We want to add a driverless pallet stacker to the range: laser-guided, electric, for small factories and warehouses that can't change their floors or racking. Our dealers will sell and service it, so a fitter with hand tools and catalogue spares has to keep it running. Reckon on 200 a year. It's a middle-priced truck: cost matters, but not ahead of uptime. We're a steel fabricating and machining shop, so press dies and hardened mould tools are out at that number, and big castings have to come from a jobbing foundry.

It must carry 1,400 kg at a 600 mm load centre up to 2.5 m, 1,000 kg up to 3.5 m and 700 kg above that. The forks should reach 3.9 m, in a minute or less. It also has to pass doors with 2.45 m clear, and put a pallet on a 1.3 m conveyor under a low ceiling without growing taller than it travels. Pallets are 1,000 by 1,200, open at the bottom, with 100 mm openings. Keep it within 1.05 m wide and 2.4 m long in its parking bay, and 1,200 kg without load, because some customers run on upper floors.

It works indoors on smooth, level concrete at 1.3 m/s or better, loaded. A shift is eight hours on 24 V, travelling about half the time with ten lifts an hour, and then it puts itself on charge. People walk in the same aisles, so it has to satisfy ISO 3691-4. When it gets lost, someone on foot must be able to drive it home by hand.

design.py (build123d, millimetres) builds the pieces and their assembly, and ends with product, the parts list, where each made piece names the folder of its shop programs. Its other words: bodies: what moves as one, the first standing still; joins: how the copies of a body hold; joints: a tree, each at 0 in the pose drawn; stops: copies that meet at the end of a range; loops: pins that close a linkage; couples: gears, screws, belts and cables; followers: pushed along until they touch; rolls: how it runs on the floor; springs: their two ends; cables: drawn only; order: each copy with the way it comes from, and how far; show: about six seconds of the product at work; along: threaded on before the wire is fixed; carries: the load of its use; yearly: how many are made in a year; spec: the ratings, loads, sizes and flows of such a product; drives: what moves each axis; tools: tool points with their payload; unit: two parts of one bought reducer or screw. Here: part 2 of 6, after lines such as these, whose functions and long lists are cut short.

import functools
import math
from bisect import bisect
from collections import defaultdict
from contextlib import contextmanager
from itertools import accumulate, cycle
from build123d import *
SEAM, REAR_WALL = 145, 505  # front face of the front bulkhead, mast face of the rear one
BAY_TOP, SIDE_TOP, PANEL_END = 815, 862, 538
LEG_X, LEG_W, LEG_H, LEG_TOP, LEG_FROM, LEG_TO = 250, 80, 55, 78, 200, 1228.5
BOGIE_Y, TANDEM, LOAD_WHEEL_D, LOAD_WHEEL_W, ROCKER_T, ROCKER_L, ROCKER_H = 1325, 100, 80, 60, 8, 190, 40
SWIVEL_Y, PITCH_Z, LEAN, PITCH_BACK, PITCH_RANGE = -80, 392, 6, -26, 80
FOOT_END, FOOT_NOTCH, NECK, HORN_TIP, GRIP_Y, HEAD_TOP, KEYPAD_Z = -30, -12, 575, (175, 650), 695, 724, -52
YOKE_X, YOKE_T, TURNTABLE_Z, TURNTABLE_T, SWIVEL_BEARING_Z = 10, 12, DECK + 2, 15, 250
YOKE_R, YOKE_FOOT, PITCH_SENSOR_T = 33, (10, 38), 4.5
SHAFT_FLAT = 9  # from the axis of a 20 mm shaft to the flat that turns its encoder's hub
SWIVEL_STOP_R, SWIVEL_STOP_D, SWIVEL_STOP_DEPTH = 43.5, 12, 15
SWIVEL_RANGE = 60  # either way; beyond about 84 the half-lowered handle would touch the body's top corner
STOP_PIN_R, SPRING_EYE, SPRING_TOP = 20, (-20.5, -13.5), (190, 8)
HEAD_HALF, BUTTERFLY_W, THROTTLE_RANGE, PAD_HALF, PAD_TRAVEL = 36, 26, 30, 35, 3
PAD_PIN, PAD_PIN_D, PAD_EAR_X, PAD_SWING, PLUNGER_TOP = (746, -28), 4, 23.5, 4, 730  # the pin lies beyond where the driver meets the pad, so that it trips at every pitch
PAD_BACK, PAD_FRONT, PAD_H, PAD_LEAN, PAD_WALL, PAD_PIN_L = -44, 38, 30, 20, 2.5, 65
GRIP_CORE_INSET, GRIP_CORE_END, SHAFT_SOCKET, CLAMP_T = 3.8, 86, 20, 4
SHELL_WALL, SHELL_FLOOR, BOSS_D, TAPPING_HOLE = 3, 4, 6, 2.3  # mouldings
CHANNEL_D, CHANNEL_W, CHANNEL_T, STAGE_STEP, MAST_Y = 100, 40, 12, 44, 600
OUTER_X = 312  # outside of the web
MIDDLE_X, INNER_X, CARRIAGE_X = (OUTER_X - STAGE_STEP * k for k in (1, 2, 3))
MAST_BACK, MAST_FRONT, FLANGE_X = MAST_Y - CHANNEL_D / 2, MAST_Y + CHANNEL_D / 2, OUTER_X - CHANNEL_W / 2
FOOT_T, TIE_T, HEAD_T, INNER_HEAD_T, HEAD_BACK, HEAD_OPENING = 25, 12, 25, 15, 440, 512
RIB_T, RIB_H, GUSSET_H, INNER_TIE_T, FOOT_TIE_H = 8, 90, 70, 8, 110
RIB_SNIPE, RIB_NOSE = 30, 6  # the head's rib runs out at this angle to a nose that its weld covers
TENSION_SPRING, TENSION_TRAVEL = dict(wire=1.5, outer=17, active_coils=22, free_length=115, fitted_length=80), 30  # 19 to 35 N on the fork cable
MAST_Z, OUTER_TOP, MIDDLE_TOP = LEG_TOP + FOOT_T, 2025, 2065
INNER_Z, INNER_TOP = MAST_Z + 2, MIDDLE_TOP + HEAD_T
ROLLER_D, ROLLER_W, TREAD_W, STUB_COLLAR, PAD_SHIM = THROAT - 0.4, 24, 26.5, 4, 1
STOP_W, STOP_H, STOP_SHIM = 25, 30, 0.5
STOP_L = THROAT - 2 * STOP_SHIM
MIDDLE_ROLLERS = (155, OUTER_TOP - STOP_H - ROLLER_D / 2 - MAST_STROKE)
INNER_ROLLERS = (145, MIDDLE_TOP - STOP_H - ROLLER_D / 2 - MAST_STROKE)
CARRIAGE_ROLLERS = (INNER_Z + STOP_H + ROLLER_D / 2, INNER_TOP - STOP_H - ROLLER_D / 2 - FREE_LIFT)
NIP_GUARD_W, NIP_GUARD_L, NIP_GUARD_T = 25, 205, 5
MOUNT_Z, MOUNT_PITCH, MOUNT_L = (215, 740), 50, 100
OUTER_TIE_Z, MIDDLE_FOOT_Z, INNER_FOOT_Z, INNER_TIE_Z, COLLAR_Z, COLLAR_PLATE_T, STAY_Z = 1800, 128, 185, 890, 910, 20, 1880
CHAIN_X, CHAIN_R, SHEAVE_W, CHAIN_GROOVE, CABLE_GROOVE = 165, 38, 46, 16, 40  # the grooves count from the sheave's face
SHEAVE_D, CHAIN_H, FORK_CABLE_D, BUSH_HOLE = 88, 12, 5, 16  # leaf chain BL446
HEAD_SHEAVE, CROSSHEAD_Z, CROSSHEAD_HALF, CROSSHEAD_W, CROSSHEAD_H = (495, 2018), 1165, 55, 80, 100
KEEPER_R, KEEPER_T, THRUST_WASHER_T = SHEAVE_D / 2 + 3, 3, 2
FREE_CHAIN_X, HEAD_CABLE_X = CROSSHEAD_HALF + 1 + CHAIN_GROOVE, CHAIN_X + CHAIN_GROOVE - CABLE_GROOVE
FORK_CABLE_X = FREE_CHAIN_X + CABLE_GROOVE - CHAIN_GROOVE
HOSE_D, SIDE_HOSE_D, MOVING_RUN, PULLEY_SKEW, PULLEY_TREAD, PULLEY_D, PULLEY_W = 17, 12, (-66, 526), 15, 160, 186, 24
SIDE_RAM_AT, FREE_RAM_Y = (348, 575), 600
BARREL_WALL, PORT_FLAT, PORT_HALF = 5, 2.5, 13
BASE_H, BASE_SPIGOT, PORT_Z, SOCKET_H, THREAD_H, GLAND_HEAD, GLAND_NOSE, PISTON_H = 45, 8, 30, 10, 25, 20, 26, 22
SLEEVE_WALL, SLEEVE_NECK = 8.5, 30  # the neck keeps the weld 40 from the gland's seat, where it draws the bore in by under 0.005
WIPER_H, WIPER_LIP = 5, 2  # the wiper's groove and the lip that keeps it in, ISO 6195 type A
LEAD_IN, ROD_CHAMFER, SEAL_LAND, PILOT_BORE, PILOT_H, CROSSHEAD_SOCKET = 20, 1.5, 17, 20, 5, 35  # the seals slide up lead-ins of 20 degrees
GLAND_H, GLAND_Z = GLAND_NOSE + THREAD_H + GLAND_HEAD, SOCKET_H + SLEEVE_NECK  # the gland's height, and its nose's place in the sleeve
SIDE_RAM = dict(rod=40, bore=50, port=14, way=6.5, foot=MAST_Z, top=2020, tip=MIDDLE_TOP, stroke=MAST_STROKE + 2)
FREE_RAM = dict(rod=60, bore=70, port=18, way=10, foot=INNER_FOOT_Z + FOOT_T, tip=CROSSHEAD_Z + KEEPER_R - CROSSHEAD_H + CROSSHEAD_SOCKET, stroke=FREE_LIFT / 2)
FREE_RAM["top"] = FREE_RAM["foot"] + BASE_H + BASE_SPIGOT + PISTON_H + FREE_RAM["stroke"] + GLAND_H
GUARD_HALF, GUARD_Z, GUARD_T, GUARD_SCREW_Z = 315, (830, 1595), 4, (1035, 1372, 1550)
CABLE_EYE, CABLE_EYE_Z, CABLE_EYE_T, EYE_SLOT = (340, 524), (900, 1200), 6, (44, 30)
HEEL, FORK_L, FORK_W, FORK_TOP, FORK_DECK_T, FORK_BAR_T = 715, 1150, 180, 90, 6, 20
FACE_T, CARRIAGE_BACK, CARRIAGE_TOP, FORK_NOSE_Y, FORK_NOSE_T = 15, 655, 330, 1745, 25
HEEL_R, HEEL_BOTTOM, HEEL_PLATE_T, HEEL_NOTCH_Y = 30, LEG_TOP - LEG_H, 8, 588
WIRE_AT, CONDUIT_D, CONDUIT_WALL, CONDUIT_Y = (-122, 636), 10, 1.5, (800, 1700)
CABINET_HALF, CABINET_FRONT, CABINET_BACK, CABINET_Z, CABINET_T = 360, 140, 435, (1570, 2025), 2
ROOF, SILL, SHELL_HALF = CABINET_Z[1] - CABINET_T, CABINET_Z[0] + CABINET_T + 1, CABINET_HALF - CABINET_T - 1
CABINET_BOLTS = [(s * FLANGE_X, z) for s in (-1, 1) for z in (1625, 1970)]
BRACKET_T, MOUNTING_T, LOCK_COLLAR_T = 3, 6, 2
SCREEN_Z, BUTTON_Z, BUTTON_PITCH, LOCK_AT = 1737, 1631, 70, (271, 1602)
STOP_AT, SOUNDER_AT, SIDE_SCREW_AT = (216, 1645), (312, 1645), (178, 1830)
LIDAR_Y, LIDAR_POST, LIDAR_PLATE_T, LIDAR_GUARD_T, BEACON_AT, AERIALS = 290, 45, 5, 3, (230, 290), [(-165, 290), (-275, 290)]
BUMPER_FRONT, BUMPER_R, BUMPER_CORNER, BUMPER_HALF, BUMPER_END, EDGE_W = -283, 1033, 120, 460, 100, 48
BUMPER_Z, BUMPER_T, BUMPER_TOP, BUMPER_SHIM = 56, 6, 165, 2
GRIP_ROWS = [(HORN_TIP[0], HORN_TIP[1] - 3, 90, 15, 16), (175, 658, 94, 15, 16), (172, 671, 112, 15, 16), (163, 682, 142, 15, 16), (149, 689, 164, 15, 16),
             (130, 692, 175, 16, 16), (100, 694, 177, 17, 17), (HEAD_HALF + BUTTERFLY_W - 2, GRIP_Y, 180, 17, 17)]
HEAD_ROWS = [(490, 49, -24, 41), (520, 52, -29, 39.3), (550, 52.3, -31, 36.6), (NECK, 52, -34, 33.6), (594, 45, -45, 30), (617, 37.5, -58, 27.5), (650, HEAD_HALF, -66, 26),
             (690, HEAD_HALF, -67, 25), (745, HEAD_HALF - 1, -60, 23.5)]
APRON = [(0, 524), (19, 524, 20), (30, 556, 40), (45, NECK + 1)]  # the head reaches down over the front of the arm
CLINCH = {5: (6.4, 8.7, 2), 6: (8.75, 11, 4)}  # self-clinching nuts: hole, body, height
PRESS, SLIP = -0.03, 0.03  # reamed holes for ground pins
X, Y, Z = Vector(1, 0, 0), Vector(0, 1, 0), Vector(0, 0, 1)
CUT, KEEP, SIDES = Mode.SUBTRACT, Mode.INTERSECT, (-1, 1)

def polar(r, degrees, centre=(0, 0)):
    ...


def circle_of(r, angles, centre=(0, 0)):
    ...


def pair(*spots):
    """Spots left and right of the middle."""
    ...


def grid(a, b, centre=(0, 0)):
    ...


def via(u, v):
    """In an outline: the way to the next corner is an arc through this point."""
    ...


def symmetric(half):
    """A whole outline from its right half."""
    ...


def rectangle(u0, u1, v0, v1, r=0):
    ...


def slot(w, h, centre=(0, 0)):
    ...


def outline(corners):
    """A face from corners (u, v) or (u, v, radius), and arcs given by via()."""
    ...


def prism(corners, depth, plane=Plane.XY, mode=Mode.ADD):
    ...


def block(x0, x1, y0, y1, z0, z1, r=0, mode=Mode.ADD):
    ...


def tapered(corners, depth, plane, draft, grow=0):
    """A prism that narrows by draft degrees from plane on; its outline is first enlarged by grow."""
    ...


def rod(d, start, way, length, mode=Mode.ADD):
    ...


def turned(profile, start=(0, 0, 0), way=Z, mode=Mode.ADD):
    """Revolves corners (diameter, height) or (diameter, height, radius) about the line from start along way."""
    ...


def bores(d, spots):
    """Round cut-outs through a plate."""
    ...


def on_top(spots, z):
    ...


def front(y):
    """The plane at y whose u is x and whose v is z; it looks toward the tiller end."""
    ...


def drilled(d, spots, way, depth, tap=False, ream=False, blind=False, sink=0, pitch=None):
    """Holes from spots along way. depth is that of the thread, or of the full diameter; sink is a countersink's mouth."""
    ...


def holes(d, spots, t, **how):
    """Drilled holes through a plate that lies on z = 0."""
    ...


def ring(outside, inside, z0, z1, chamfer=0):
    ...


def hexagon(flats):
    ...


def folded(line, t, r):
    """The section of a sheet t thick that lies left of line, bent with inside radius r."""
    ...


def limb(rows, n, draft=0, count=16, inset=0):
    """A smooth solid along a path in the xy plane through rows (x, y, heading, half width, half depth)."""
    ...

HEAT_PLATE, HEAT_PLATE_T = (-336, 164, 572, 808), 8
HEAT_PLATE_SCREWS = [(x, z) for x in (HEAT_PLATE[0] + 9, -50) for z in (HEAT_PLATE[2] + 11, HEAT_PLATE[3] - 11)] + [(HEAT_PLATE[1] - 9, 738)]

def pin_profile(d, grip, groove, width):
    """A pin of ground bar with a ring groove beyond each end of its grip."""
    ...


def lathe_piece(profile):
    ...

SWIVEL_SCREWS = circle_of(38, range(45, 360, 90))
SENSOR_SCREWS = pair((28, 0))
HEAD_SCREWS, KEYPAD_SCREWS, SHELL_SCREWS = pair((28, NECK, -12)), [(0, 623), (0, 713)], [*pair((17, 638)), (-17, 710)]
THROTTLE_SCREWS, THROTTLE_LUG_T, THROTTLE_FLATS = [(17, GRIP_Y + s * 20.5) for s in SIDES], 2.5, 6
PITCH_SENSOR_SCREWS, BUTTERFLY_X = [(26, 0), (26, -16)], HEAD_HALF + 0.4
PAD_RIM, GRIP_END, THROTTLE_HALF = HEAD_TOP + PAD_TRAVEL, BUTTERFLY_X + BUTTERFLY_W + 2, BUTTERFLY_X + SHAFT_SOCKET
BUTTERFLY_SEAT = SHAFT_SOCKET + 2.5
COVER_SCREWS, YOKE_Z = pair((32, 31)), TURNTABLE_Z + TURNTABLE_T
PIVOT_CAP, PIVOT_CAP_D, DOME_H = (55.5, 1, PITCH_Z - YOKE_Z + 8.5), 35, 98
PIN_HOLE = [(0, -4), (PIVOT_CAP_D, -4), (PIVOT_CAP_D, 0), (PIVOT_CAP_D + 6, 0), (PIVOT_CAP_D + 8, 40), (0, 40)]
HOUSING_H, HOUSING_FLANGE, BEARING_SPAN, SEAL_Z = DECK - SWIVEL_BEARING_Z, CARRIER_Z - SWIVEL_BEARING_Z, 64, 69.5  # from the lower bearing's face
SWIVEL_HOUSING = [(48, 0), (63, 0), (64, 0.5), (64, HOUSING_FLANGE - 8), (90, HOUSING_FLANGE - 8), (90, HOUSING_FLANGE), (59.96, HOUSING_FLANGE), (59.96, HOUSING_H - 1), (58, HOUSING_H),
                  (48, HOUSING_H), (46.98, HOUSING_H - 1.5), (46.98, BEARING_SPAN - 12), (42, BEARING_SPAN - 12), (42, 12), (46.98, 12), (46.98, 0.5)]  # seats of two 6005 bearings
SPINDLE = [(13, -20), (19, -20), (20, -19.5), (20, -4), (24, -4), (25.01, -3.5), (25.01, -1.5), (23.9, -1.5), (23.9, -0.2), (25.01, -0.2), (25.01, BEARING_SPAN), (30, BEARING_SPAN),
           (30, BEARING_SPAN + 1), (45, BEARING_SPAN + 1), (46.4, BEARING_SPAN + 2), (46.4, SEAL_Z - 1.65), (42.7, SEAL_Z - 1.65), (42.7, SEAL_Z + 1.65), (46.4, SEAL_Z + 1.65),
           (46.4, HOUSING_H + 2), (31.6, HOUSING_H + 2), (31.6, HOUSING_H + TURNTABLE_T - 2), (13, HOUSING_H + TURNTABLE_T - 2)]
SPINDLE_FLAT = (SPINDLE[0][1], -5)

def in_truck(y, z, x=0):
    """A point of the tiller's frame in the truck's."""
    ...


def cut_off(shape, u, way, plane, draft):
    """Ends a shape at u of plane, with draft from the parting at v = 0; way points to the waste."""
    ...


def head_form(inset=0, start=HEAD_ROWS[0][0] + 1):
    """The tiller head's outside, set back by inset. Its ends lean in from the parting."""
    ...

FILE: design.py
def head_openings():
    """For the reversing switch, the throttle shaft and the cable; half of each lies in either shell."""
    return [Solid.make_cylinder(d / 2, length, Plane(start, z_dir=way)) for d, start, way, length in
            ((14.1, (0, HEAD_TOP - 6, 0), Y, 8), (7.6, (-40, GRIP_Y, 0), X, 80), (16, (0, NECK - 1, 0), Y, 8))]


def boss(spot, end, root):
    """For a tapping screw, along z."""
    high = root - end
    turned([(TAPPING_HOLE + 0.15, 0), (BOSS_D, 0), (BOSS_D + 0.02 * high, high), (0, high), (0, high - 2), (TAPPING_HOLE + 0.15 - 0.02 * high, high - 2)], (*spot, end))


def make_head_front_shell():
    with BuildPart() as shell:
        prism(symmetric([*APRON, (60, NECK + 1), (60, HEAD_TOP + 1)]), 45)
        add(head_form(), mode=KEEP)
        add(head_form(SHELL_WALL, HEAD_ROWS[0][0] + 2), mode=CUT)
        add(head_openings(), mode=CUT)
        for spot in SHELL_SCREWS:
            boss(spot, 0, 24.4 if spot[1] < GRIP_Y else 22.8)
        for spot in THROTTLE_SCREWS:
            boss(spot, THROTTLE_LUG_T, 23.2 if spot[1] < GRIP_Y else 22.8)
    return shell.part


def shell_well(wall=0):
    """The section of the well that a shell screw lies in, from the keypad's seat to the parting."""
    return [(0, KEYPAD_Z + wall), (7.4 + 2 * wall, KEYPAD_Z + wall), (6.4 + 2 * wall, 1.5 * wall - 3), (0, 1.5 * wall - 3)]


def head_back_moulding():
    with BuildPart() as shell:
        block(-60, 60, NECK, HEAD_TOP, KEYPAD_Z, 0)
        add(head_form(0, NECK), mode=KEEP)
        for s in SIDES:  # ears for the reversing pad's pin
            add(tapered(rectangle(s * (PAD_EAR_X - 3.5), s * PAD_EAR_X, -PAD_PIN[0] - 6, 2 - HEAD_TOP), 6 - PAD_PIN[1], Plane((0, 0, 0), X, -Z), 0.6))
        add(head_form(SHELL_WALL, NECK + SHELL_FLOOR), mode=CUT)
        add(head_openings(), mode=CUT)
        block(-18, 18, 648, 700, KEYPAD_Z, KEYPAD_Z + SHELL_WALL, 4, CUT)  # under the keypad
        for spot in SHELL_SCREWS:
            turned(shell_well(2), (*spot, 0))
            turned(shell_well(), (*spot, 0), mode=CUT)
            rod(3.2, (*spot, -3), Z, 3, CUT)
        for spot in KEYPAD_SCREWS:
            turned([(0, 0), (BOSS_D + 0.2, 0), (BOSS_D, 10), (0, 10)], (*spot, KEYPAD_Z))
            rod(TAPPING_HOLE, (*spot, KEYPAD_Z), Z, 10, CUT)
    return shell.part


def make_head_back_shell():
    with BuildPart() as shell:
        add(head_back_moulding())
        drilled(5.5, HEAD_SCREWS, Y, SHELL_FLOOR + 0.5)
        drilled(7, [(x, HEAD_TOP, z) for x, _, z in HEAD_SCREWS], -Y, SHELL_WALL + 0.5)  # a straight key reaches the screws through these, under the pad
        for s in SIDES:
            drilled(PAD_PIN_D + PRESS, [(s * PAD_EAR_X, *PAD_PIN)], -s * X, 5, ream=True)
    return shell.part


def make_head_clamp():
    with BuildPart() as plate:  # spreads the pull of the head's screws over the shell's floor; its v is the tiller's z
        prism(symmetric([(39, -26, 7), (39, -2, 2), (8, -2), (8, -9, 4)]), CLAMP_T)
        bores(5.5, [(x, z) for x, _, z in HEAD_SCREWS])
    return plate.part


def grip_form(inset=0):
    """The grip's outside, set back by inset; it runs on a little over the horn."""
    return cut_off(limb(GRIP_ROWS, 2.4, 2, inset=inset), GRIP_END + inset, -1, front(730), 0.6)


def grip_shell(side):
    """Half of a grip. One of either side is bonded round the arm's core: three ribs centre them, and the adhesive fills the casting's scatter."""
    rib = lambda u, plane: Solid.extrude(plane * outline([(u - 0.8, 0), (u - 1, 20), (u + 1, 20), (u + 0.8, 0), (u + 1, -20), (u - 1, -20)]), plane.z_dir * 65)
    room = grip_form(SHELL_WALL).cut(rib(HORN_TIP[1] + 5, Plane.YZ.offset(140)), rib(GRIP_CORE_END + 8, front(730)), rib(GRIP_CORE_END + 42, front(730)))
    with BuildPart() as shell:
        block(0, 200, 640, 720, *sorted((0, 20 * side)))
        add(cut_off(grip_form(), HORN_TIP[1], -1, Plane.YZ.offset(140), 0.6), mode=KEEP)
        add(room, mode=CUT)
        add(grip_form(GRIP_CORE_INSET - 0.05), mode=CUT)
    return shell.part


def make_grip_shell_a():
    return grip_shell(1)


def make_grip_shell_b():
    return grip_shell(-1)


def butterfly_form(inset=0):
    """The right paddle's outside, set back by inset."""
    form = tapered([(24, 20, 14), (-38, 33, 9), (-19, -6, 20), (-16, -54, 8), (21, -22, 18)], BUTTERFLY_W - inset, Plane.YZ, 1.5, -inset)
    return form.fillet(4 - inset, form.faces().sort_by(Axis.X)[-1].edges())


def make_right_butterfly():
    with BuildPart() as paddle:
        add(butterfly_form())
        add(butterfly_form(2.5), mode=CUT)
        turned([(0, 0), (11, 0), (11.5, BUTTERFLY_W - 1), (0, BUTTERFLY_W - 1)], way=X)
        add(tapered(hexagon(THROTTLE_FLATS + 0.5), SHAFT_SOCKET, Plane.YZ, 0.55), mode=CUT)
        turned([(0, SHAFT_SOCKET), (3.2, SHAFT_SOCKET), (3.2, BUTTERFLY_SEAT), (6.2, BUTTERFLY_SEAT), (6.4, BUTTERFLY_W), (0, BUTTERFLY_W)], way=X, mode=CUT)
    return paddle.part


def make_left_butterfly():
    return make_right_butterfly().mirror(Plane.YZ)


def make_throttle_shaft():
    with BuildPart() as shaft:
        prism(hexagon(THROTTLE_FLATS), 2 * THROTTLE_HALF, Plane.YZ.offset(-THROTTLE_HALF))
        for s in SIDES:
            drilled(3, [(s * THROTTLE_HALF, 0, 0)], -s * X, 7, tap=True, blind=True)
    return shaft.part


def pad_form(inset=0):
    """The reversing pad's outside, set back by inset."""
    def rim(high):
        less, lean = inset + high * math.tan(math.radians(5)), inset + high * math.tan(math.radians(PAD_LEAN))
        return (front(PAD_RIM + high) * outline(rectangle(less - PAD_HALF, PAD_HALF - less, PAD_BACK + less, PAD_FRONT - lean, 13 - inset))).outer_wire()
    form = Solid.make_loft([rim(0), rim(PAD_H - inset)], ruled=True)
    return form.fillet(9 - inset, form.faces().sort_by(Axis.Y)[-1].edges())


def pad_moulding():
    with BuildPart() as pad:
        add(pad_form())
        add(pad_form(PAD_WALL), mode=CUT)
        add(tapered(rectangle(-21, 21, PAD_FRONT - PAD_WALL, PAD_FRONT), 19, front(PAD_RIM), 0.6))  # lip down the front
        add(tapered(rectangle(-15, 15, PAD_BACK, PAD_BACK + PAD_WALL), PAD_TRAVEL + 0.4, front(PAD_RIM), 0.6))  # heel, on which it rests
        for s in SIDES:  # cheeks that hold it sideways on the shell's ears
            add(tapered(rectangle(s * (PAD_EAR_X + 0.2), s * (PAD_EAR_X + 2.7), PAD_PIN[1] - 7, PAD_PIN[1] + 7), 27, front(PAD_RIM + 28), 0.6))
        turned([(3.6, PLUNGER_TOP - PAD_RIM), (7, PLUNGER_TOP - PAD_RIM), (7.6, 28.5), (3, 28.5)], (0, PAD_RIM, 0), Y)  # post on the switch's plunger
    return pad.part


def make_reversing_pad():
    with BuildPart() as pad:
        add(pad_moulding())
        for s in SIDES:
            drilled(PAD_PIN_D + 0.2, [(s * PAD_HALF, *PAD_PIN)], -s * X, PAD_HALF - PAD_EAR_X)
    return pad.part


def make_swivel_housing():
    with BuildPart() as housing:
        turned(SWIVEL_HOUSING)
        drilled(6.6, on_top(SWIVEL_SCREWS, HOUSING_FLANGE - 8), Z, 8)
        drilled(4, on_top(SENSOR_SCREWS, 0), Z, 10, tap=True, blind=True)
    return housing.part


def make_swivel_spindle():
    with BuildPart() as spindle:
        turned(SPINDLE)
        block(SHAFT_FLAT, 15, -10, 10, *SPINDLE_FLAT, mode=CUT)
    return spindle.part


def make_turntable():
    edge = math.degrees(math.asin(SWIVEL_STOP_D / 2 / SWIVEL_STOP_R)) - (90 - SWIVEL_RANGE)  # its two shoulders meet the stop pin at either end of the swivel
    with BuildPart() as plate:
        prism([polar(35, edge), polar(52, edge), via(0, 52), polar(52, 180 - edge), polar(35, 180 - edge), via(0, -35)], TURNTABLE_T)
        bores(32, [(0, 0)])
        holes(4, COVER_SCREWS, TURNTABLE_T, tap=True)
    return plate.part


def make_yoke_cheek():
    centre, half = (SWIVEL_Y, PITCH_Z), 5.2
    slack = math.degrees((half - 5) / STOP_PIN_R)
    low, middle, high = 90 - LEAN + slack, 90 - LEAN + PITCH_RANGE / 2, 90 - LEAN + PITCH_RANGE - slack
    tip = lambda a, s: polar(half, a + s * 90, polar(STOP_PIN_R, a, centre))
    with BuildPart() as plate:
        prism([(SWIVEL_Y + YOKE_FOOT[0], PITCH_Z - YOKE_R, 5), *[(SWIVEL_Y + y, YOKE_Z) for y in YOKE_FOOT], polar(YOKE_R, 6, centre), via(*polar(YOKE_R, 135, centre)), polar(YOKE_R, 270, centre)], YOKE_T)
        prism([polar(STOP_PIN_R + half, low, centre), via(*polar(STOP_PIN_R + half, middle, centre)), polar(STOP_PIN_R + half, high, centre), via(*tip(high, 1)),
               polar(STOP_PIN_R - half, high, centre), via(*polar(STOP_PIN_R - half, middle, centre)), polar(STOP_PIN_R - half, low, centre), via(*tip(low, -1))], YOKE_T, mode=CUT)
        holes(18, [centre], YOKE_T, ream=True)
        holes(8 + PRESS, [tuple(in_truck(*SPRING_EYE))[1:]], YOKE_T, ream=True)
        holes(3.4, [(SWIVEL_Y + y, PITCH_Z + z) for y, z in PITCH_SENSOR_SCREWS], YOKE_T, sink=6.8)
    return plate.part


def dome_form(inset=0):
    """The base cover's outside, set back by inset."""
    d, flat, top = 132 - 2 * inset, PIVOT_CAP[0] + 2 - inset, DOME_H - inset
    with BuildPart() as form:
        turned([(0, 0), (d, 0), (d - 3.4, top, 42 - inset), (0, top)])
        prism(symmetric([(flat, 0), (flat - 1.7, DOME_H)]), 140, front(70), KEEP)
    return form.part


def dome_slot():
    """Where the arm's foot swings; it widens upward."""
    plan = symmetric([(48.5, 40), (48.5, -32), (75, -32), (75, -75)])
    return Solid.make_loft([(Pos(0, 0, z) * Face(outline(plan).outer_wire().offset_2d(0.04 * z + 0.01, Kind.INTERSECTION))).outer_wire() for z in (0, DOME_H + 30)], ruled=True)


def make_tiller_base_cover():
    with BuildPart() as room:
        add(dome_form(SHELL_WALL))
        prism([(39.5, 0), (43, 0), (47, DOME_H), (43.5, DOME_H)], 140, Plane.YZ.offset(-70), CUT)  # wall behind the slot
    with BuildPart() as cover:
        add(dome_form())
        add(room.part, mode=CUT)
        add(dome_slot(), mode=CUT)
        for s in SIDES:
            block(s * 26, s * 40, 25, 41, 0, SHELL_WALL)
            turned(PIN_HOLE, (s * PIVOT_CAP[0], *PIVOT_CAP[1:]), s * X, CUT)  # the pins go in here
        for spot in COVER_SCREWS:
            rod(4.5, (*spot, 0), Z, SHELL_WALL, CUT)
    return cover.part



STOP_X, WEB_SCREWS = CHANNEL_T + STOP_W / 2, [(24, s * 9) for s in SIDES]  # y and z from the middle of the outer stop
REAR_RUN, FRONT_RUN = HEAD_SHEAVE[0] - CHAIN_R, HEAD_SHEAVE[0] + CHAIN_R
FREE_REAR_RUN, FREE_FRONT_RUN = FREE_RAM_Y - CHAIN_R, FREE_RAM_Y + CHAIN_R
COLLAR_SCREWS = pair((38, COLLAR_Z + COLLAR_PLATE_T / 2))
KEEPER_SCREWS, CROSSHEAD_SCREW_H = pair((42, 0)), 18
HOSE_R, PULLEY_AXIS = (PULLEY_TREAD + HOSE_D) / 2, Vector(*polar(1, 90 - PULLEY_SKEW))
PULLEY_AT, FIXED_RUN = Vector(*polar(HOSE_R, -PULLEY_SKEW, MOVING_RUN), MIDDLE_TOP - PULLEY_D / 2 - 4), polar(2 * HOSE_R, -PULLEY_SKEW, MOVING_RUN)
FREE_PORT_WAY = (Vector(*MOVING_RUN) - Vector(0, FREE_RAM_Y)).normalized()
CABLE_CLAMP_AT, CABLE_CLAMP_DROP = (-(HEAD_CABLE_X + FORK_CABLE_X) / 2, INNER_FOOT_Z + FOOT_T + FOOT_TIE_H - 20), 14
WIRE_SCREWS = [(WIRE_AT[0] + s * 22, WIRE_AT[1] - 66) for s in SIDES]
SHEAVE_OUT = CHAIN_X + CHAIN_GROOVE
BRACKET_X = (SHEAVE_OUT - SHEAVE_W - 1 - TIE_T, SHEAVE_OUT + 1)
HEAD_PIN_GRIP, CROSSHEAD_GRIP = SHEAVE_W + 2 * TIE_T + 3, 2 * (CROSSHEAD_HALF + SHEAVE_W + THRUST_WASHER_T + 1.5)
HEAD_PIN, CROSSHEAD_PIN = (pin_profile(25, grip, 23.9, 1.3) for grip in (HEAD_PIN_GRIP, CROSSHEAD_GRIP))  # DIN 471 grooves
STUB_END = STUB_COLLAR + ROLLER_W
ROLLER_STUB = [(0, 1 - CHANNEL_T), (23.8, 1 - CHANNEL_T), (24.9, 1.5 - CHANNEL_T), (24.9, 0), (40, 0), (40, STUB_COLLAR), (30.01, STUB_COLLAR), (30.01, STUB_END - 1), (28, STUB_END),
               (13, STUB_END), (12, STUB_END - 0.5), (12, STUB_END - 12.5), (11.8, STUB_END - 12.5), (11.8, STUB_END - 14), (0, STUB_END - 14)]
SIDE_PAD = [(0, -12), (11, -12), (12.09, -11), (12.09, 0), (36, 0), (36, 1.8), (34.4, 2.6), (0, 2.6)]
CHAIN_TREAD, CABLE_TREAD = 2 * CHAIN_R - CHAIN_H, 2 * CHAIN_R - FORK_CABLE_D
SHEAVE = [(29, 0), (SHEAVE_D - 1, 0), (SHEAVE_D, 0.5), (SHEAVE_D, CHAIN_GROOVE - 13), (CHAIN_TREAD, CHAIN_GROOVE - 13), (CHAIN_TREAD, CHAIN_GROOVE + 13), (SHEAVE_D, CHAIN_GROOVE + 13),
          (SHEAVE_D, CABLE_GROOVE - 3), (CABLE_TREAD, CABLE_GROOVE - 3), (CABLE_TREAD, CABLE_GROOVE + 3), (SHEAVE_D, CABLE_GROOVE + 3), (SHEAVE_D, SHEAVE_W - 0.5), (SHEAVE_D - 1, SHEAVE_W),
          (29, SHEAVE_W), (28, SHEAVE_W - 0.5), (28, 0.5)]


def channel(z0, z1, rollers=(), stops=(), web_holes=()):
    """The web's outside is at x = 0, and the flanges point to -x."""
    with BuildPart() as rail:
        block(-CHANNEL_W, 0, -CHANNEL_D / 2, CHANNEL_D / 2, z0, z1)
        block(-CHANNEL_W, -CHANNEL_T, CHANNEL_T - CHANNEL_D / 2, CHANNEL_D / 2 - CHANNEL_T, z0, z1, mode=CUT)
        drilled(25, [(0, 0, z) for z in rollers], -X, CHANNEL_T)
        drilled(5.5, web_holes, -X, CHANNEL_T)
        for s in SIDES:
            drilled(9, [(-STOP_X, s * CHANNEL_D / 2, z) for z in stops], -s * Y, CHANNEL_T, sink=18)
    return rail.part


def make_outer_channel():
    stop_z = OUTER_TOP - STOP_H / 2  # one channel serves on either side, so it has the web's holes twice
    return channel(MAST_Z, OUTER_TOP, stops=[stop_z], web_holes=[(0, s * y, stop_z + z) for y, z in WEB_SCREWS for s in SIDES])


def make_middle_channel():
    return channel(MAST_Z, MIDDLE_TOP, MIDDLE_ROLLERS, [MIDDLE_TOP - STOP_H / 2])


def make_inner_channel():
    return channel(INNER_Z, INNER_TOP, INNER_ROLLERS, [INNER_Z + STOP_H / 2, INNER_TOP - STOP_H / 2])


def make_stop_block():
    with BuildPart() as stop:
        block(-STOP_W / 2, STOP_W / 2, -STOP_L / 2, STOP_L / 2, -STOP_H / 2, STOP_H / 2)
        for s in SIDES:
            drilled(8, [(0, s * STOP_L / 2, 0)], -s * Y, 18, tap=True, blind=True)
        drilled(5, [(STOP_W / 2, *p) for p in WEB_SCREWS], -X, STOP_W, tap=True)
    return stop.part


def make_nip_guard():
    with BuildPart() as strip:  # on the stop's screws, over the place where the middle mast leaves the outer one
        prism(rectangle(-NIP_GUARD_W / 2, NIP_GUARD_W / 2, -NIP_GUARD_L / 2, NIP_GUARD_L / 2, 2), NIP_GUARD_T)
        bores(5.5, [(0, z) for _, z in WEB_SCREWS])
    return strip.part


def make_roller_stub():
    return lathe_piece(ROLLER_STUB)


def make_side_pad():
    return lathe_piece(SIDE_PAD)  # once the mast is nested, the web beside it keeps it in its stub


def make_mast_foot():
    with BuildPart() as plate:
        prism(symmetric([(385, REAR_WALL + 2, 8), (385, 615, 10), (OUTER_X + 12, MAST_FRONT + 2, 10)]), FOOT_T)
        for s in SIDES:  # the carriage's cheeks come down into these
            block(s * (CARRIAGE_X - FORK_BAR_T - 6), s * (CARRIAGE_X + 6), HEEL_NOTCH_Y, HEEL, 0, FOOT_T, 10, CUT)
        holes(11, pair(SIDE_RAM_AT), FOOT_T)
        drilled(5, on_top(WIRE_SCREWS, FOOT_T), -Z, 12, tap=True, blind=True)
    return plate.part


def make_mast_mount():
    with BuildPart() as bar:
        block(-CHANNEL_W / 2, CHANNEL_W / 2, 0, MAST_BACK - REAR_WALL, -MOUNT_L / 2, MOUNT_L / 2)
        drilled(16, [(0, 0, s * MOUNT_PITCH / 2) for s in SIDES], Y, MAST_BACK - REAR_WALL, tap=True)
    return bar.part


def make_outer_tie():
    inside = OUTER_X - CHANNEL_W
    with BuildPart() as plate:
        prism(symmetric([(250, CABINET_BACK + 7, 40), (OUTER_X, 490, 40), (OUTER_X, MAST_BACK), (inside, MAST_BACK), (inside, HEAD_OPENING - 4, 5)]), HEAD_T)
        holes(13, pair((CHAIN_X, REAR_RUN)), HEAD_T)
        holes(TENSION_TUBE_D + 0.5, [(-HEAD_CABLE_X, REAR_RUN)], HEAD_T)
        holes(19, [FIXED_RUN], HEAD_T)  # for the bulkhead union that anchors the hose
    return plate.part


def make_tie_gusset():
    z = OUTER_TIE_Z + HEAD_T
    with BuildPart() as plate:
        prism([(485, z), (MAST_BACK, z), (MAST_BACK, z + GUSSET_H), (MAST_BACK - 10, z + GUSSET_H), (485, z + 10)], TIE_T)
    return plate.part


def make_ram_stay():
    x, y = SIDE_RAM_AT
    r = SIDE_RAM["bore"] / 2 + 5.5
    with BuildPart() as plate:
        prism([(OUTER_X, y - 36, 4), (x + 39, y - 36, 32), (x + 39, y + 42, 32), (OUTER_X, y + 48)], TIE_T)
        bores(2 * r, [SIDE_RAM_AT])
    return plate.part

def make_cable_eye():
    x, y = CABLE_EYE
    with BuildPart() as plate:
        prism([(OUTER_X - 25, MAST_BACK), (OUTER_X - 25, y + 6, 5), (x - 24, y - 20, 8), (x + 28, y - 20, 14), (x + 28, y + 20, 14), (OUTER_X, y + 20), (OUTER_X, MAST_BACK)], CABLE_EYE_T)
        prism(slot(*EYE_SLOT, CABLE_EYE), CABLE_EYE_T, mode=CUT)
    return plate.part


def make_guard_post():
    with BuildPart() as post:
        rod(16, (0, 0, 0), Y, MAST_BACK - REAR_WALL)
        drilled(6, [(0, 0, 0)], Y, 14, tap=True, blind=True)
    return post.part


GUARD = rectangle(-GUARD_HALF, GUARD_HALF, *GUARD_Z, 15)
GUARD_SCREWS = [(s * FLANGE_X, z) for s in SIDES for z in GUARD_SCREW_Z]


def make_mast_guard():
    with BuildPart() as pane:
        prism(GUARD, GUARD_T)
        bores(9, GUARD_SCREWS)  # wide, so that the pane can grow
    return pane.part


def make_cabinet_post():
    with BuildPart() as post:
        block(-15, 15, 0, MAST_BACK - CABINET_BACK - BRACKET_T, -15, 15)
        drilled(10, [(0, 0, 0)], Y, 22, tap=True, blind=True)
    return post.part


def make_middle_foot():
    inside = MIDDLE_X - CHANNEL_W
    with BuildPart() as plate:
        prism(symmetric([(MIDDLE_X - 4, HEAD_OPENING + 3, 10), (MIDDLE_X - 4, MAST_BACK), (inside + 4, MAST_BACK), (inside, MAST_BACK - 4)]), FOOT_T)
    return plate.part


def make_middle_head():
    web, inside = MIDDLE_X - CHANNEL_T, MIDDLE_X - CHANNEL_W
    with BuildPart() as plate:
        prism(symmetric([(280, HEAD_BACK, 20), (378, 535, 30), (378, 606, 15), (OUTER_X - 8, 606, 10), (MIDDLE_X + 25, MAST_FRONT, 10), (web, MAST_FRONT), (web, MAST_BACK + CHANNEL_T), (inside, MAST_BACK + CHANNEL_T), (inside, HEAD_OPENING, 4)]), HEAD_T)
        holes(13, pair(SIDE_RAM_AT), HEAD_T)
    return plate.part


def make_head_rib():
    end, run = MIDDLE_X + 2, (RIB_H - RIB_NOSE) / math.tan(math.radians(RIB_SNIPE))
    with BuildPart() as plate:
        prism(symmetric([(end - run, -RIB_H, 10), (end, -RIB_NOSE), (end, 0)]), RIB_T)
    return plate.part


def make_sheave_bracket():
    y, z = HEAD_SHEAVE
    with BuildPart() as plate:
        prism([(y - 40, MIDDLE_TOP), (y - 22, z - 26, 14), (HEAD_OPENING, z - 26, 14), (HEAD_OPENING, MIDDLE_TOP)], TIE_T)
        holes(25 + SLIP, [HEAD_SHEAVE], TIE_T, ream=True)
    return plate.part


def make_pulley_bracket():
    drop = MIDDLE_TOP - PULLEY_AT.Z
    with BuildPart() as plate:  # the head above the pulley keeps the hose in its groove
        prism(symmetric([(18, -18, 10), (32, drop)]), TIE_T)
        holes(12, [(0, 0)], TIE_T, tap=True)
    return plate.part


def make_sheave():
    return lathe_piece(SHEAVE)  # the wide groove takes the chain, the narrow one the fork cable


def make_head_pin():
    return lathe_piece(HEAD_PIN)


def make_crosshead_pin():
    return lathe_piece(CROSSHEAD_PIN)


TENSION_TUBE_D, TENSION_TUBE_WALL, TENSION_TUBE_L, TENSION_THREAD, TENSION_HEAD_H, TENSION_NUT_H = 10, 1.5, 87, 16, 16, 5
TENSION_TOP = TENSION_HEAD_H + TENSION_SPRING["fitted_length"] - TENSION_TRAVEL
TENSION_HEAD = [(7, 0), (17, 0), (18, 0.5), (18, TENSION_HEAD_H), (13, TENSION_HEAD_H), (13, TENSION_TOP - 0.5), (12, TENSION_TOP), (7, TENSION_TOP)]


def make_tensioner_head():
    with BuildPart() as head:  # the spring pushes it away from the plate, with the fork cable in its gland; its stem guides the spring and ends the travel
        turned(TENSION_HEAD)
        drilled(12, [(0, 0, 0)], Z, 9, tap=True, blind=True, pitch=1.5)  # cable gland M12 x 1.5, EN 60423
        drilled(TENSION_TUBE_D, [(0, 0, TENSION_TOP)], -Z, 12, tap=True, blind=True, pitch=1)
    return head.part


def make_tensioner_tube():
    return lathe_piece(ring(TENSION_TUBE_D, TENSION_TUBE_D - 2 * TENSION_TUBE_WALL, 0, TENSION_TUBE_L))  # threaded M10 x 1 at both ends; it slides in the plate


def make_tensioner_spring():
    d = TENSION_SPRING["outer"]
    return lathe_piece(ring(d, d - 2 * TENSION_SPRING["wire"], 0, TENSION_SPRING["fitted_length"]))


def make_inner_foot():
    with BuildPart() as plate:
        prism(symmetric([(INNER_X - 2, HEAD_OPENING + 3, 10), (INNER_X - 2, MAST_BACK), (78, MAST_BACK, 20), (47, 590, 30), (47, FREE_RAM_Y + 47, 30)]), FOOT_T)
        holes(13, pair((CHAIN_X, FRONT_RUN)), FOOT_T)
        holes(11, [(0, FREE_RAM_Y)], FOOT_T)
    return plate.part


def make_inner_foot_tie():
    foot, crossing = FREE_RAM["foot"], MOVING_RUN[0] * (MAST_BACK - INNER_TIE_T / 2 - FREE_RAM_Y) / (MOVING_RUN[1] - FREE_RAM_Y)
    with BuildPart() as plate:
        prism(rectangle(6 - INNER_X, INNER_X - 6, foot, foot + FOOT_TIE_H), INNER_TIE_T)
        prism(slot(56, 34, (crossing, foot + PORT_Z)), INNER_TIE_T, mode=CUT)  # the free ram's elbow reaches through
        holes(5, [(CABLE_CLAMP_AT[0], CABLE_CLAMP_AT[1] - CABLE_CLAMP_DROP)], INNER_TIE_T, tap=True)
    return plate.part


def make_inner_tie():
    with BuildPart() as plate:
        prism(rectangle(6 - INNER_X, INNER_X - 6, INNER_TIE_Z, INNER_TIE_Z + 60, 3), INNER_TIE_T)
        bores(12, COLLAR_SCREWS)
    return plate.part


def make_inner_head():
    web, inside = INNER_X - CHANNEL_T, INNER_X - CHANNEL_W
    with BuildPart() as plate:
        prism(symmetric([(175, 492, 30), (INNER_X + 2, 530, 20), (INNER_X + 2, MAST_FRONT), (web, MAST_FRONT), (web, MAST_BACK + CHANNEL_T), (inside, MAST_BACK + CHANNEL_T), (inside, MAST_BACK - 2)]), INNER_HEAD_T)
    return plate.part



def piston_top(ram):
    return ram["top"] - GLAND_H - ram["stroke"]


def barrel_length(ram):
    return ram["top"] - GLAND_H - SLEEVE_NECK - ram["foot"] - BASE_H


def gland_thread(ram):
    return ram["bore"] + 5


def lead_in(step):
    """Its length, for a step in diameter."""
    return round(step / 2 / math.tan(math.radians(LEAD_IN)), 1)


def base_profile(ram):
    b, top = ram["bore"], BASE_H + BASE_SPIGOT
    return [(0, 0), (b + 8, 0), (b + 10, 1), (b + 10, BASE_H), (b - 0.3, BASE_H), (b - 0.3, top - 1), (b - 2.3, top), (0, top)]


def sleeve_profile(ram):
    """From below: the socket for the barrel, the neck, the bore that the O-ring seals in, its lead-in, and the thread."""
    b, major, land, root = ram["bore"], gland_thread(ram), GLAND_Z + SEAL_LAND, GLAND_Z + GLAND_NOSE
    minor, top, d = major - 1.6, root + THREAD_H, b + 2 * SLEEVE_WALL
    inside = [(major, top), (major, root), (minor, root), (minor, land + lead_in(minor - b)), (b, land), (b, SOCKET_H + 0.5), (b + 1, SOCKET_H), (b + 10.3, SOCKET_H)]
    return [(b + 10.3, 0), (d, 0), (d, top - 0.5), (d - 1, top), *inside]


def gland_profile(ram):
    b, r, major, seat = ram["bore"], ram["rod"], gland_thread(ram), GLAND_NOSE + THREAD_H
    nose = b - 0.06  # H8/f7: the O-ring has no gap to creep into
    d, lip = b + 2 * SLEEVE_WALL, GLAND_H - WIPER_LIP
    outside = [(b - 2, 0), (nose, 1.5), (nose, 7), (b - 4, 7), (b - 4, 10.3), (nose, 10.3), (nose, GLAND_NOSE + 1), (major, GLAND_NOSE + 1), (major, seat - 4),
               (major - 2.4, seat - 4), (major - 2.4, seat), (d, seat), (d, GLAND_H - 1), (d - 2, GLAND_H)]
    wiper = [(r + 6.5, GLAND_H), (r + 5.5, GLAND_H - 0.5), (r + 5.5, lip), (r + 8, lip), (r + 8, lip - WIPER_H), (r + 0.08, lip - WIPER_H)]
    return outside + wiper + [(r + 0.08, seat + 9), (r + 8, seat + 9), (r + 8, seat + 3), (r + 0.08, seat + 3), (r + 0.08, 1), (r + 2, 0)]


def piston_profile(ram):
    d, pilot, top = ram["bore"] - 0.5, PILOT_BORE - 0.05, PISTON_H + PILOT_H  # its play takes up what the welds draw the barrel in by
    return [(19, 0), (d - 2, 0), (d, 1), (d, PISTON_H - 0.5), (d - 1, PISTON_H), (pilot, PISTON_H), (pilot, top - 0.5), (pilot - 1, top), (13, top), (13, 13), (19, 13)]


def rod_profile(ram):
    """The gland is slid on over the tip, where the chamfer runs on into a ground lead-in."""
    d, length, c, step = ram["rod"], ram["tip"] - piston_top(ram), ROD_CHAMFER, 1.4
    return [(0, 0), (d - 2 * c, 0), (d, c), (d, length - c + step / 2 - lead_in(step)), (d - step, length - c + step / 2), (d - 2 * c, length), (0, length)]


def port_seat(ram):
    """From the ram's axis to the flat that the hose fitting seals on."""
    return ram["bore"] / 2 + BARREL_WALL - PORT_FLAT


def bleed_spot(ram):
    """On the sleeve's neck, just under the gland."""
    return Vector(0, ram["bore"] / 2 + SLEEVE_WALL, GLAND_Z - 8)


def ram_base(ram):
    with BuildPart() as base:
        turned(base_profile(ram))
        block(port_seat(ram), ram["bore"], -20, 20, PORT_Z - PORT_HALF, PORT_Z + PORT_HALF, mode=CUT)
        drilled(10, [(0, 0, 0)], Z, 13, tap=True, blind=True)
        drilled(ram["way"] + 1.5, [(0, 0, BASE_H + BASE_SPIGOT)], -Z, BASE_H + BASE_SPIGOT - PORT_Z + 3, blind=True)
        drilled(ram["way"], [(port_seat(ram), 0, PORT_Z)], -X, port_seat(ram) - 1, blind=True)
        drilled(ram["port"], [(port_seat(ram), 0, PORT_Z)], -X, 14, tap=True, blind=True, pitch=1.5)  # port M14 x 1.5 or M18 x 1.5, ISO 9974
    return base.part


def ram_barrel(ram):
    return lathe_piece(ring(ram["bore"] + 2 * BARREL_WALL, ram["bore"], 0, barrel_length(ram)))


def ram_sleeve(ram):
    with BuildPart() as sleeve:
        turned(sleeve_profile(ram))
        drilled(8, [bleed_spot(ram)], -Y, SLEEVE_WALL + 1, tap=True, pitch=1)
    return sleeve.part


def ram_gland(ram):
    with BuildPart() as gland:
        turned(gland_profile(ram))
        drilled(4, pair(((ram["rod"] + ram["bore"] + 24) / 4, 0, GLAND_H)), -Z, 5, blind=True)  # for a pin spanner
    return gland.part


def ram_piston(ram, count):
    with BuildPart() as piston:
        turned(piston_profile(ram))
        holes(3, circle_of((ram["rod"] + ram["bore"]) / 4 - 0.75, range(0, 360, 360 // count)), PISTON_H)  # the oil passes the guide
    return piston.part


def ram_rod(ram):
    length = ram["tip"] - piston_top(ram)
    with BuildPart() as plunger:
        turned(rod_profile(ram))
        drilled(12, [(0, 0, 0)], Z, 30, tap=True, blind=True)
        drilled(PILOT_BORE, [(0, 0, 0)], Z, PILOT_H + 1, ream=True, blind=True)
        if ram is FREE_RAM:
            drilled(8, [(0, -ram["rod"] / 2, length - CROSSHEAD_SCREW_H)], Y, 14, tap=True, blind=True)
        else:
            drilled(12, [(0, 0, length)], -Z, 24, tap=True, blind=True)
    return plunger.part


def make_side_ram_base():
    return ram_base(SIDE_RAM)


def make_side_ram_barrel():
    return ram_barrel(SIDE_RAM)


def make_side_ram_sleeve():
    return ram_sleeve(SIDE_RAM)


def make_side_ram_gland():
    return ram_gland(SIDE_RAM)


def make_side_ram_piston():
    return ram_piston(SIDE_RAM, 4)


def make_side_ram_rod():
    return ram_rod(SIDE_RAM)


def make_free_ram_base():
    return ram_base(FREE_RAM)


def make_free_ram_barrel():
    return ram_barrel(FREE_RAM)


def make_free_ram_sleeve():
    return ram_sleeve(FREE_RAM)


def make_free_ram_gland():
    return ram_gland(FREE_RAM)


def make_free_ram_piston():
    return ram_piston(FREE_RAM, 8)


def make_free_ram_rod():
    return ram_rod(FREE_RAM)


def make_ram_collar():
    half, r = FORK_CABLE_X + 14, FREE_RAM["bore"] / 2 + BARREL_WALL + 12
    with BuildPart() as plate:  # takes the pull of the free-lift chains back into the barrel
        prism(symmetric([(half, MAST_BACK), (half, 578, 8), (r, 594, 10), (r, FREE_RAM_Y + r, r - 5)]), COLLAR_PLATE_T)
        bores(FREE_RAM["bore"] + 2 * BARREL_WALL + 0.2, [(0, FREE_RAM_Y)])
        holes(13, pair((FREE_CHAIN_X, FREE_REAR_RUN)), COLLAR_PLATE_T)
        holes(TENSION_TUBE_D + 0.5, [(-FORK_CABLE_X, FREE_REAR_RUN)], COLLAR_PLATE_T)
        drilled(10, [(x, MAST_BACK, COLLAR_PLATE_T / 2) for x, _ in COLLAR_SCREWS], Y, 16, tap=True, blind=True)
    return plate.part


def make_crosshead():
    d, low = FREE_RAM["rod"] + 0.1, KEEPER_R - CROSSHEAD_H
    with BuildPart() as head:  # its socket on the rod's tip bears the whole load on one chain
        block(-CROSSHEAD_HALF, CROSSHEAD_HALF, -CROSSHEAD_W / 2, CROSSHEAD_W / 2, low, KEEPER_R)
        rod(d, (0, 0, low), Z, CROSSHEAD_SOCKET, CUT)
        drilled(25 + SLIP, [(-CROSSHEAD_HALF, 0, 0)], X, 2 * CROSSHEAD_HALF, ream=True)
        drilled(9, [(0, -CROSSHEAD_W / 2, low + CROSSHEAD_SOCKET - CROSSHEAD_SCREW_H)], Y, 12)
        drilled(6, on_top(KEEPER_SCREWS, KEEPER_R), -Z, 12, tap=True, blind=True)
    return head.part


def make_chain_keeper():
    half, r = CROSSHEAD_GRIP / 2, KEEPER_R
    with BuildPart() as hood:  # a slack chain can't leave its sheave under it, and it covers the nips
        prism(folded([(-r, -12), (-r, r), (r, r), (r, -12)], KEEPER_T, 3), 2 * half, Plane.YZ.offset(-half))
        for spot in KEEPER_SCREWS:
            rod(6.6, (*spot, r), Z, KEEPER_T, CUT)
    return hood.part


# ======== Carriage and forks: one weldment ========

FORK_UNDER, FORK_TIP, FACE_Y, BAR_Z = FORK_TOP - FORK_DECK_T, HEEL + FORK_L, HEEL - FACE_T, CARRIAGE_TOP - FORK_BAR_T
FORK_BLADE = [(CARRIAGE_BACK, BAR_Z), (HEEL, BAR_Z), (HEEL, FORK_TOP, HEEL_R), (FORK_NOSE_Y, FORK_TOP), (FORK_NOSE_Y, FORK_UNDER - FORK_NOSE_T), (1500, 30), (1000, HEEL_BOTTOM),
              (CARRIAGE_BACK, HEEL_BOTTOM, 30)]  # blade and shank in one, round the heel
FORK_WAY, PALLET_SENSOR_AT, DISTRIBUTOR_AT, DECK_HALF = (676, 64), (-110, 125), (-90, 220), FORK_W / 2 - FORK_BAR_T
CONDUIT_X, CONDUIT_Z = CARRIAGE_X + CONDUIT_D / 2, FORK_UNDER - CONDUIT_D / 2
DISTRIBUTOR_SCREWS = [(DISTRIBUTOR_AT[0] + s * 38, DISTRIBUTOR_AT[1]) for s in SIDES]


def make_carriage_cheek():
    top = CARRIAGE_ROLLERS[1] + 40
    with BuildPart() as plate:
        prism(FORK_BLADE + [(MAST_Y - 32, 140, 15), (MAST_Y - 32, top, 15), (CARRIAGE_BACK, top)], FORK_BAR_T)
        holes(BUSH_HOLE, [FORK_WAY], FORK_BAR_T)
        holes(25, [(MAST_Y, z) for z in CARRIAGE_ROLLERS], FORK_BAR_T)
    return plate.part


def make_fork_bar():
    with BuildPart() as plate:
        prism(FORK_BLADE, FORK_BAR_T)
    return plate.part


def make_fork_deck():
    with BuildPart() as plate:
        prism(symmetric([(DECK_HALF, CARRIAGE_BACK), (DECK_HALF, FORK_NOSE_Y), (FORK_W / 2, FORK_NOSE_Y), (30, FORK_TIP, 15)]), FORK_DECK_T)
        prism(rectangle(-44, 44, BOGIE_Y - 100, BOGIE_Y + 100, 12), FORK_DECK_T, mode=CUT)  # window over the load wheels
        bores(12, [(0, (CARRIAGE_BACK + HEEL) / 2)])  # vents and drains the shank
    return plate.part


def make_fork_nose():
    with BuildPart() as plate:
        prism(symmetric([(17, FORK_TIP - 20, 5), (FORK_W / 2 - FORK_BAR_T - 2, FORK_NOSE_Y), (FORK_W / 2, FORK_NOSE_Y), (30, FORK_TIP, 15)]), FORK_NOSE_T)
        drilled(12, [(0, FORK_TIP, FORK_NOSE_T / 2)], -Y, 20, tap=True, pitch=1)
    return plate.part


def make_fork_conduit():
    with BuildPart() as tube:  # in the corner under the deck; it takes the tip sensor's lead past the load wheels
        turned(ring(CONDUIT_D, CONDUIT_D - 2 * CONDUIT_WALL, *CONDUIT_Y), way=Y)
    return tube.part


def make_carriage_face():
    with BuildPart() as plate:
        prism(rectangle(FORK_BAR_T - CARRIAGE_X, CARRIAGE_X - FORK_BAR_T, FORK_TOP, BAR_Z), FACE_T)
        holes(12, [PALLET_SENSOR_AT], FACE_T, tap=True, pitch=1)
        holes(4, DISTRIBUTOR_SCREWS, FACE_T, tap=True)
    return plate.part


def make_heel_plate():
    with BuildPart() as plate:  # two close each shank to a box, which takes the outer bar's share of the load over to the cheek
        prism(rectangle(-DECK_HALF, DECK_HALF, FORK_TOP, BAR_Z), HEEL_PLATE_T)
    return plate.part


def make_carriage_top_bar():
    half, back = LEG_X + FORK_W / 2, FREE_FRONT_RUN - 16
    with BuildPart() as plate:
        prism(symmetric([(FREE_CHAIN_X - 18, CARRIAGE_BACK, 4), (FREE_CHAIN_X - 18, back, 10), (136, back, 10), (146, CARRIAGE_BACK, 6), (half, CARRIAGE_BACK), (half, HEEL)]), FORK_BAR_T)
        holes(13, pair((FREE_CHAIN_X, FREE_FRONT_RUN)), FORK_BAR_T)
        holes(BUSH_HOLE, [(-FORK_CABLE_X, FREE_FRONT_RUN)], FORK_BAR_T)
        holes(5, [WIRE_AT], FORK_BAR_T, tap=True)
    return plate.part


def make_carriage_tie():
    with BuildPart() as plate:
        prism(rectangle(6 - CARRIAGE_X, CARRIAGE_X - 6, -30, 30, 3), TIE_T)
    return plate.part


# ======== Cabinet ========

SHELL_FRONT, DOOR_FLANGE, MOUNTING_Y = CABINET_FRONT + CABINET_T, 20, CABINET_BACK - CABINET_T - MOUNTING_T
WRAP_HALF, DOOR_SCREWS = SHELL_HALF - CABINET_T, pair((LOCK_AT[0], CABINET_FRONT + 17))  # through the door's top flange
LIDAR_POSTS, LIDAR_SCREWS, LIDAR_FEET = grid(110, 110), pair((30, 0)), grid(276, 120)
LIDAR_Z = ROOF + LIDAR_POST + LIDAR_PLATE_T
SCREEN_STUDS, BUTTONS = grid(186, 132, (0, SCREEN_Z)), [(k * BUTTON_PITCH, BUTTON_Z) for k in (-1, 0, 1)]
HARNESS_WAY, FORK_CABLE_WAY, LIDAR_WAY = (320, 385), (-95, 1760), (0, 28)
BOARD_AT, BOARD_SIZE, BOARD_HOLES, BOARD_STANDOFF = (160, 1690), (140, 84), grid(130, 74), 10
BOARD_PLUGS = {"supply": (-48, 33), "channels": (10, 33), "torque A": (-22, -33), "torque B": (4, -33), "valves": (26, -33), "contactor": (50, -33)}
# Flanged units: centre on their plate; width, height and depth; their terminals and keyed sockets, one to a lead, in rows from the lower left
CABINET_UNITS = {
    "Navigation computer": ((-160, 1875), (240, 160, 70), "left_sounder network screen supply right_sounder drive_bus"),
    "Safety controller": ((150, 1875), (170, 130, 90), "forks supply left_stop channels safety_bus right_stop network key start reset beacon"),
    "Network switch": ((-230, 1700), (100, 90, 45), "aerial computer supply lidar safety second_aerial"),
    "Converter": ((-20, 1690), (130, 80, 40), "switch minus plus board computer safety")}
POWER_UNITS = {
    "Traction controller": ((-240, 715), (160, 140, 55), "U V W encoder minus plus brake stop_in stop_out bus_in bus_out key stop_b_in stop_b_out key_out"),
    "Steering controller": ((-95, 715), (100, 140, 42), "minus motor plus stop_in bus_in bus_out key stop_b_in"),
    "Minus bar": ((-240, 616), (140, 32, 20), "traction steering cabinet module battery"),
    "Main contactor": ((8, 774), (92, 60, 58), "in coil out mirror"),
    "Charging contactor": ((8, 704), (92, 60, 58), "coil out in"),
    "Main fuses": ((108, 774), (92, 60, 28), "charging module cabinet drives in key"),
    "Drive fuses": ((108, 704), (92, 60, 28), "steering traction pump in"),
    "Input module": ((64, 620), (200, 92, 32), "horn left_scanner tiller pitch swivel edge right_scanner pressure "
                     "draw_wire minus stop_in key socket safety_bus start valve drive_bus gauge charging plus battery mirror speed angle")}
UNITS = CABINET_UNITS | POWER_UNITS


def unit_screws(name):
    """Small units take two screws across a diagonal, large ones four."""
    centre, (w, h, _), _ = UNITS[name]
    return grid(w - 12, h - 12, centre)[::1 if h > 100 else 3]


def make_cabinet_wrap():
    line = [(SHELL_FRONT, SILL + 42), (SHELL_FRONT, SILL), (CABINET_BACK, SILL), (CABINET_BACK, ROOF), (SHELL_FRONT, ROOF), (SHELL_FRONT, ROOF - 18)]
    roof = [(5.5, [(x, LIDAR_Y + y) for x, y in LIDAR_POSTS]), (CLINCH[5][0], [(x, LIDAR_Y + y) for x, y in LIDAR_FEET] + DOOR_SCREWS), (14, [(LIDAR_WAY[0], LIDAR_Y + LIDAR_WAY[1])]), (22.5, [BEACON_AT]), (12.5, AERIALS)]
    with BuildPart() as wrap:
        prism(folded(line, CABINET_T, 2), 2 * WRAP_HALF, Plane.YZ.offset(-WRAP_HALF))
        for d, spots in roof:
            for spot in spots:
                rod(d, (*spot, ROOF), -Z, CABINET_T, CUT)
        for spot in pair(HARNESS_WAY):
            rod(22, (*spot, SILL), Z, CABINET_T, CUT)
        for x, z in pair(LOCK_AT):
            rod(CLINCH[6][0], (x, SHELL_FRONT, z), Y, CABINET_T, CUT)
        for d, spots in ((12, CABINET_BOLTS), (14, [FORK_CABLE_WAY])):
            for x, z in spots:
                rod(d, (x, CABINET_BACK, z), -Y, CABINET_T, CUT)
    return wrap.part


def make_cabinet_side():
    with BuildPart() as plate:
        prism(rectangle(SHELL_FRONT + 1, CABINET_BACK, SILL, ROOF, 4), CABINET_T)
        bores(22.5, [STOP_AT, SOUNDER_AT])  # 22 mm panel mounts, IEC 60947-5-1
        bores(CLINCH[6][0], [SIDE_SCREW_AT])  # bonding point
    return plate.part


def make_cabinet_door():
    (z0, z1), back, inset = CABINET_Z, CABINET_FRONT + DOOR_FLANGE, CABINET_T + 2
    with BuildPart() as door:
        prism(folded([(-CABINET_HALF, back), (-CABINET_HALF, CABINET_FRONT), (CABINET_HALF, CABINET_FRONT), (CABINET_HALF, back)], CABINET_T, 2), z1 - z0 - 2 * inset, Plane.XY.offset(z0 + inset))
        prism(folded([(back + 6, z1), (CABINET_FRONT, z1), (CABINET_FRONT, z0), (back, z0)], CABINET_T, 2), 2 * (CABINET_HALF - inset), Plane.YZ.offset(inset - CABINET_HALF))
        prism(rectangle(-85, 85, SCREEN_Z - 58, SCREEN_Z + 58, 2), CABINET_T, front(SHELL_FRONT), CUT)
        for d, spots in ((4.5, SCREEN_STUDS), (22.5, BUTTONS), (7, pair(LOCK_AT))):
            for x, z in spots:
                rod(d, (x, CABINET_FRONT, z), Y, CABINET_T, CUT)
        for spot in DOOR_SCREWS:
            rod(6, (*spot, ROOF), Z, CABINET_T, CUT)
    return door.part


def make_cabinet_bracket():
    half, middle = (ROOF - SILL) / 2, sum(CABINET_Z) / 2
    with BuildPart() as bracket:
        prism(folded([(FLANGE_X - 25, CABINET_BACK), (CABINET_HALF - 1, CABINET_BACK), (CABINET_HALF - 1, PANEL_END)], BRACKET_T, 3), 2 * half, Plane.XY.offset(-half))
        for _, z in CABINET_BOLTS[:2]:
            rod(12, (FLANGE_X, CABINET_BACK, z - middle), Y, BRACKET_T, CUT)
    return bracket.part


def make_mounting_plate():
    with BuildPart() as plate:
        prism(rectangle(-FLANGE_X - 22, FLANGE_X + 22, SILL + 36, ROOF - 36, 6), MOUNTING_T)
        bores(12, CABINET_BOLTS)
        bores(26, [FORK_CABLE_WAY])
        holes(4, [p for name in CABINET_UNITS for p in unit_screws(name)], MOUNTING_T, tap=True)
        holes(3, [(BOARD_AT[0] + x, BOARD_AT[1] + z) for x, z in BOARD_HOLES], MOUNTING_T, tap=True)
    return plate.part


def make_heat_plate():
    with BuildPart() as plate:
        prism(rectangle(*HEAT_PLATE, 6), HEAT_PLATE_T)
        bores(6.6, HEAT_PLATE_SCREWS)
        holes(5, [p for name in POWER_UNITS for p in unit_screws(name)], HEAT_PLATE_T, tap=True)
    return plate.part


def make_stop_relay_board():
    with BuildPart() as board:
        prism(rectangle(-BOARD_SIZE[0] / 2, BOARD_SIZE[0] / 2, -BOARD_SIZE[1] / 2, BOARD_SIZE[1] / 2), 1.6)
        bores(3.2, BOARD_HOLES)
    return board.part


def make_lidar_plate():
    with BuildPart() as plate:
        prism(rectangle(-63, 63, -63, 63, 8), LIDAR_PLATE_T)
        bores(5.5, LIDAR_POSTS + LIDAR_SCREWS)
        bores(18, [LIDAR_WAY])
    return plate.part


def make_lidar_guard():
    high = 115
    with BuildPart() as guard:
        prism(folded([(-150, 0), (-118, 0), (-92, high), (92, high), (118, 0), (150, 0)], LIDAR_GUARD_T, 3), 170, front(85))
        prism([(-85, 0), (85, 0), (85, 8), (73, high - 8), (73, high + 3), (-73, high + 3), (-73, high - 8), (-85, 8)], 320, Plane.YZ.offset(-160), KEEP)
        bores(96, [(0, 0)])
        for spot in LIDAR_FEET:
            rod(5.5, (*spot, 0), Z, LIDAR_GUARD_T, CUT)
    return guard.part


# ======== Bumper weldment and charging box ========

BUMPER_CENTRE, BUMPER_DECK = BUMPER_FRONT + BUMPER_R, BUMPER_Z + BUMPER_T
CORNER_X = BUMPER_HALF - BUMPER_CORNER
CORNER_ANGLE = math.degrees(math.asin(CORNER_X / (BUMPER_R - BUMPER_CORNER)))
CORNER_AT = polar(BUMPER_R - BUMPER_CORNER, CORNER_ANGLE - 90, (0, BUMPER_CENTRE))
SIDE_MIDDLE, SIDE_HALF = (BUMPER_DECK + BUMPER_TOP) / 2, (BUMPER_TOP - BUMPER_DECK) / 2
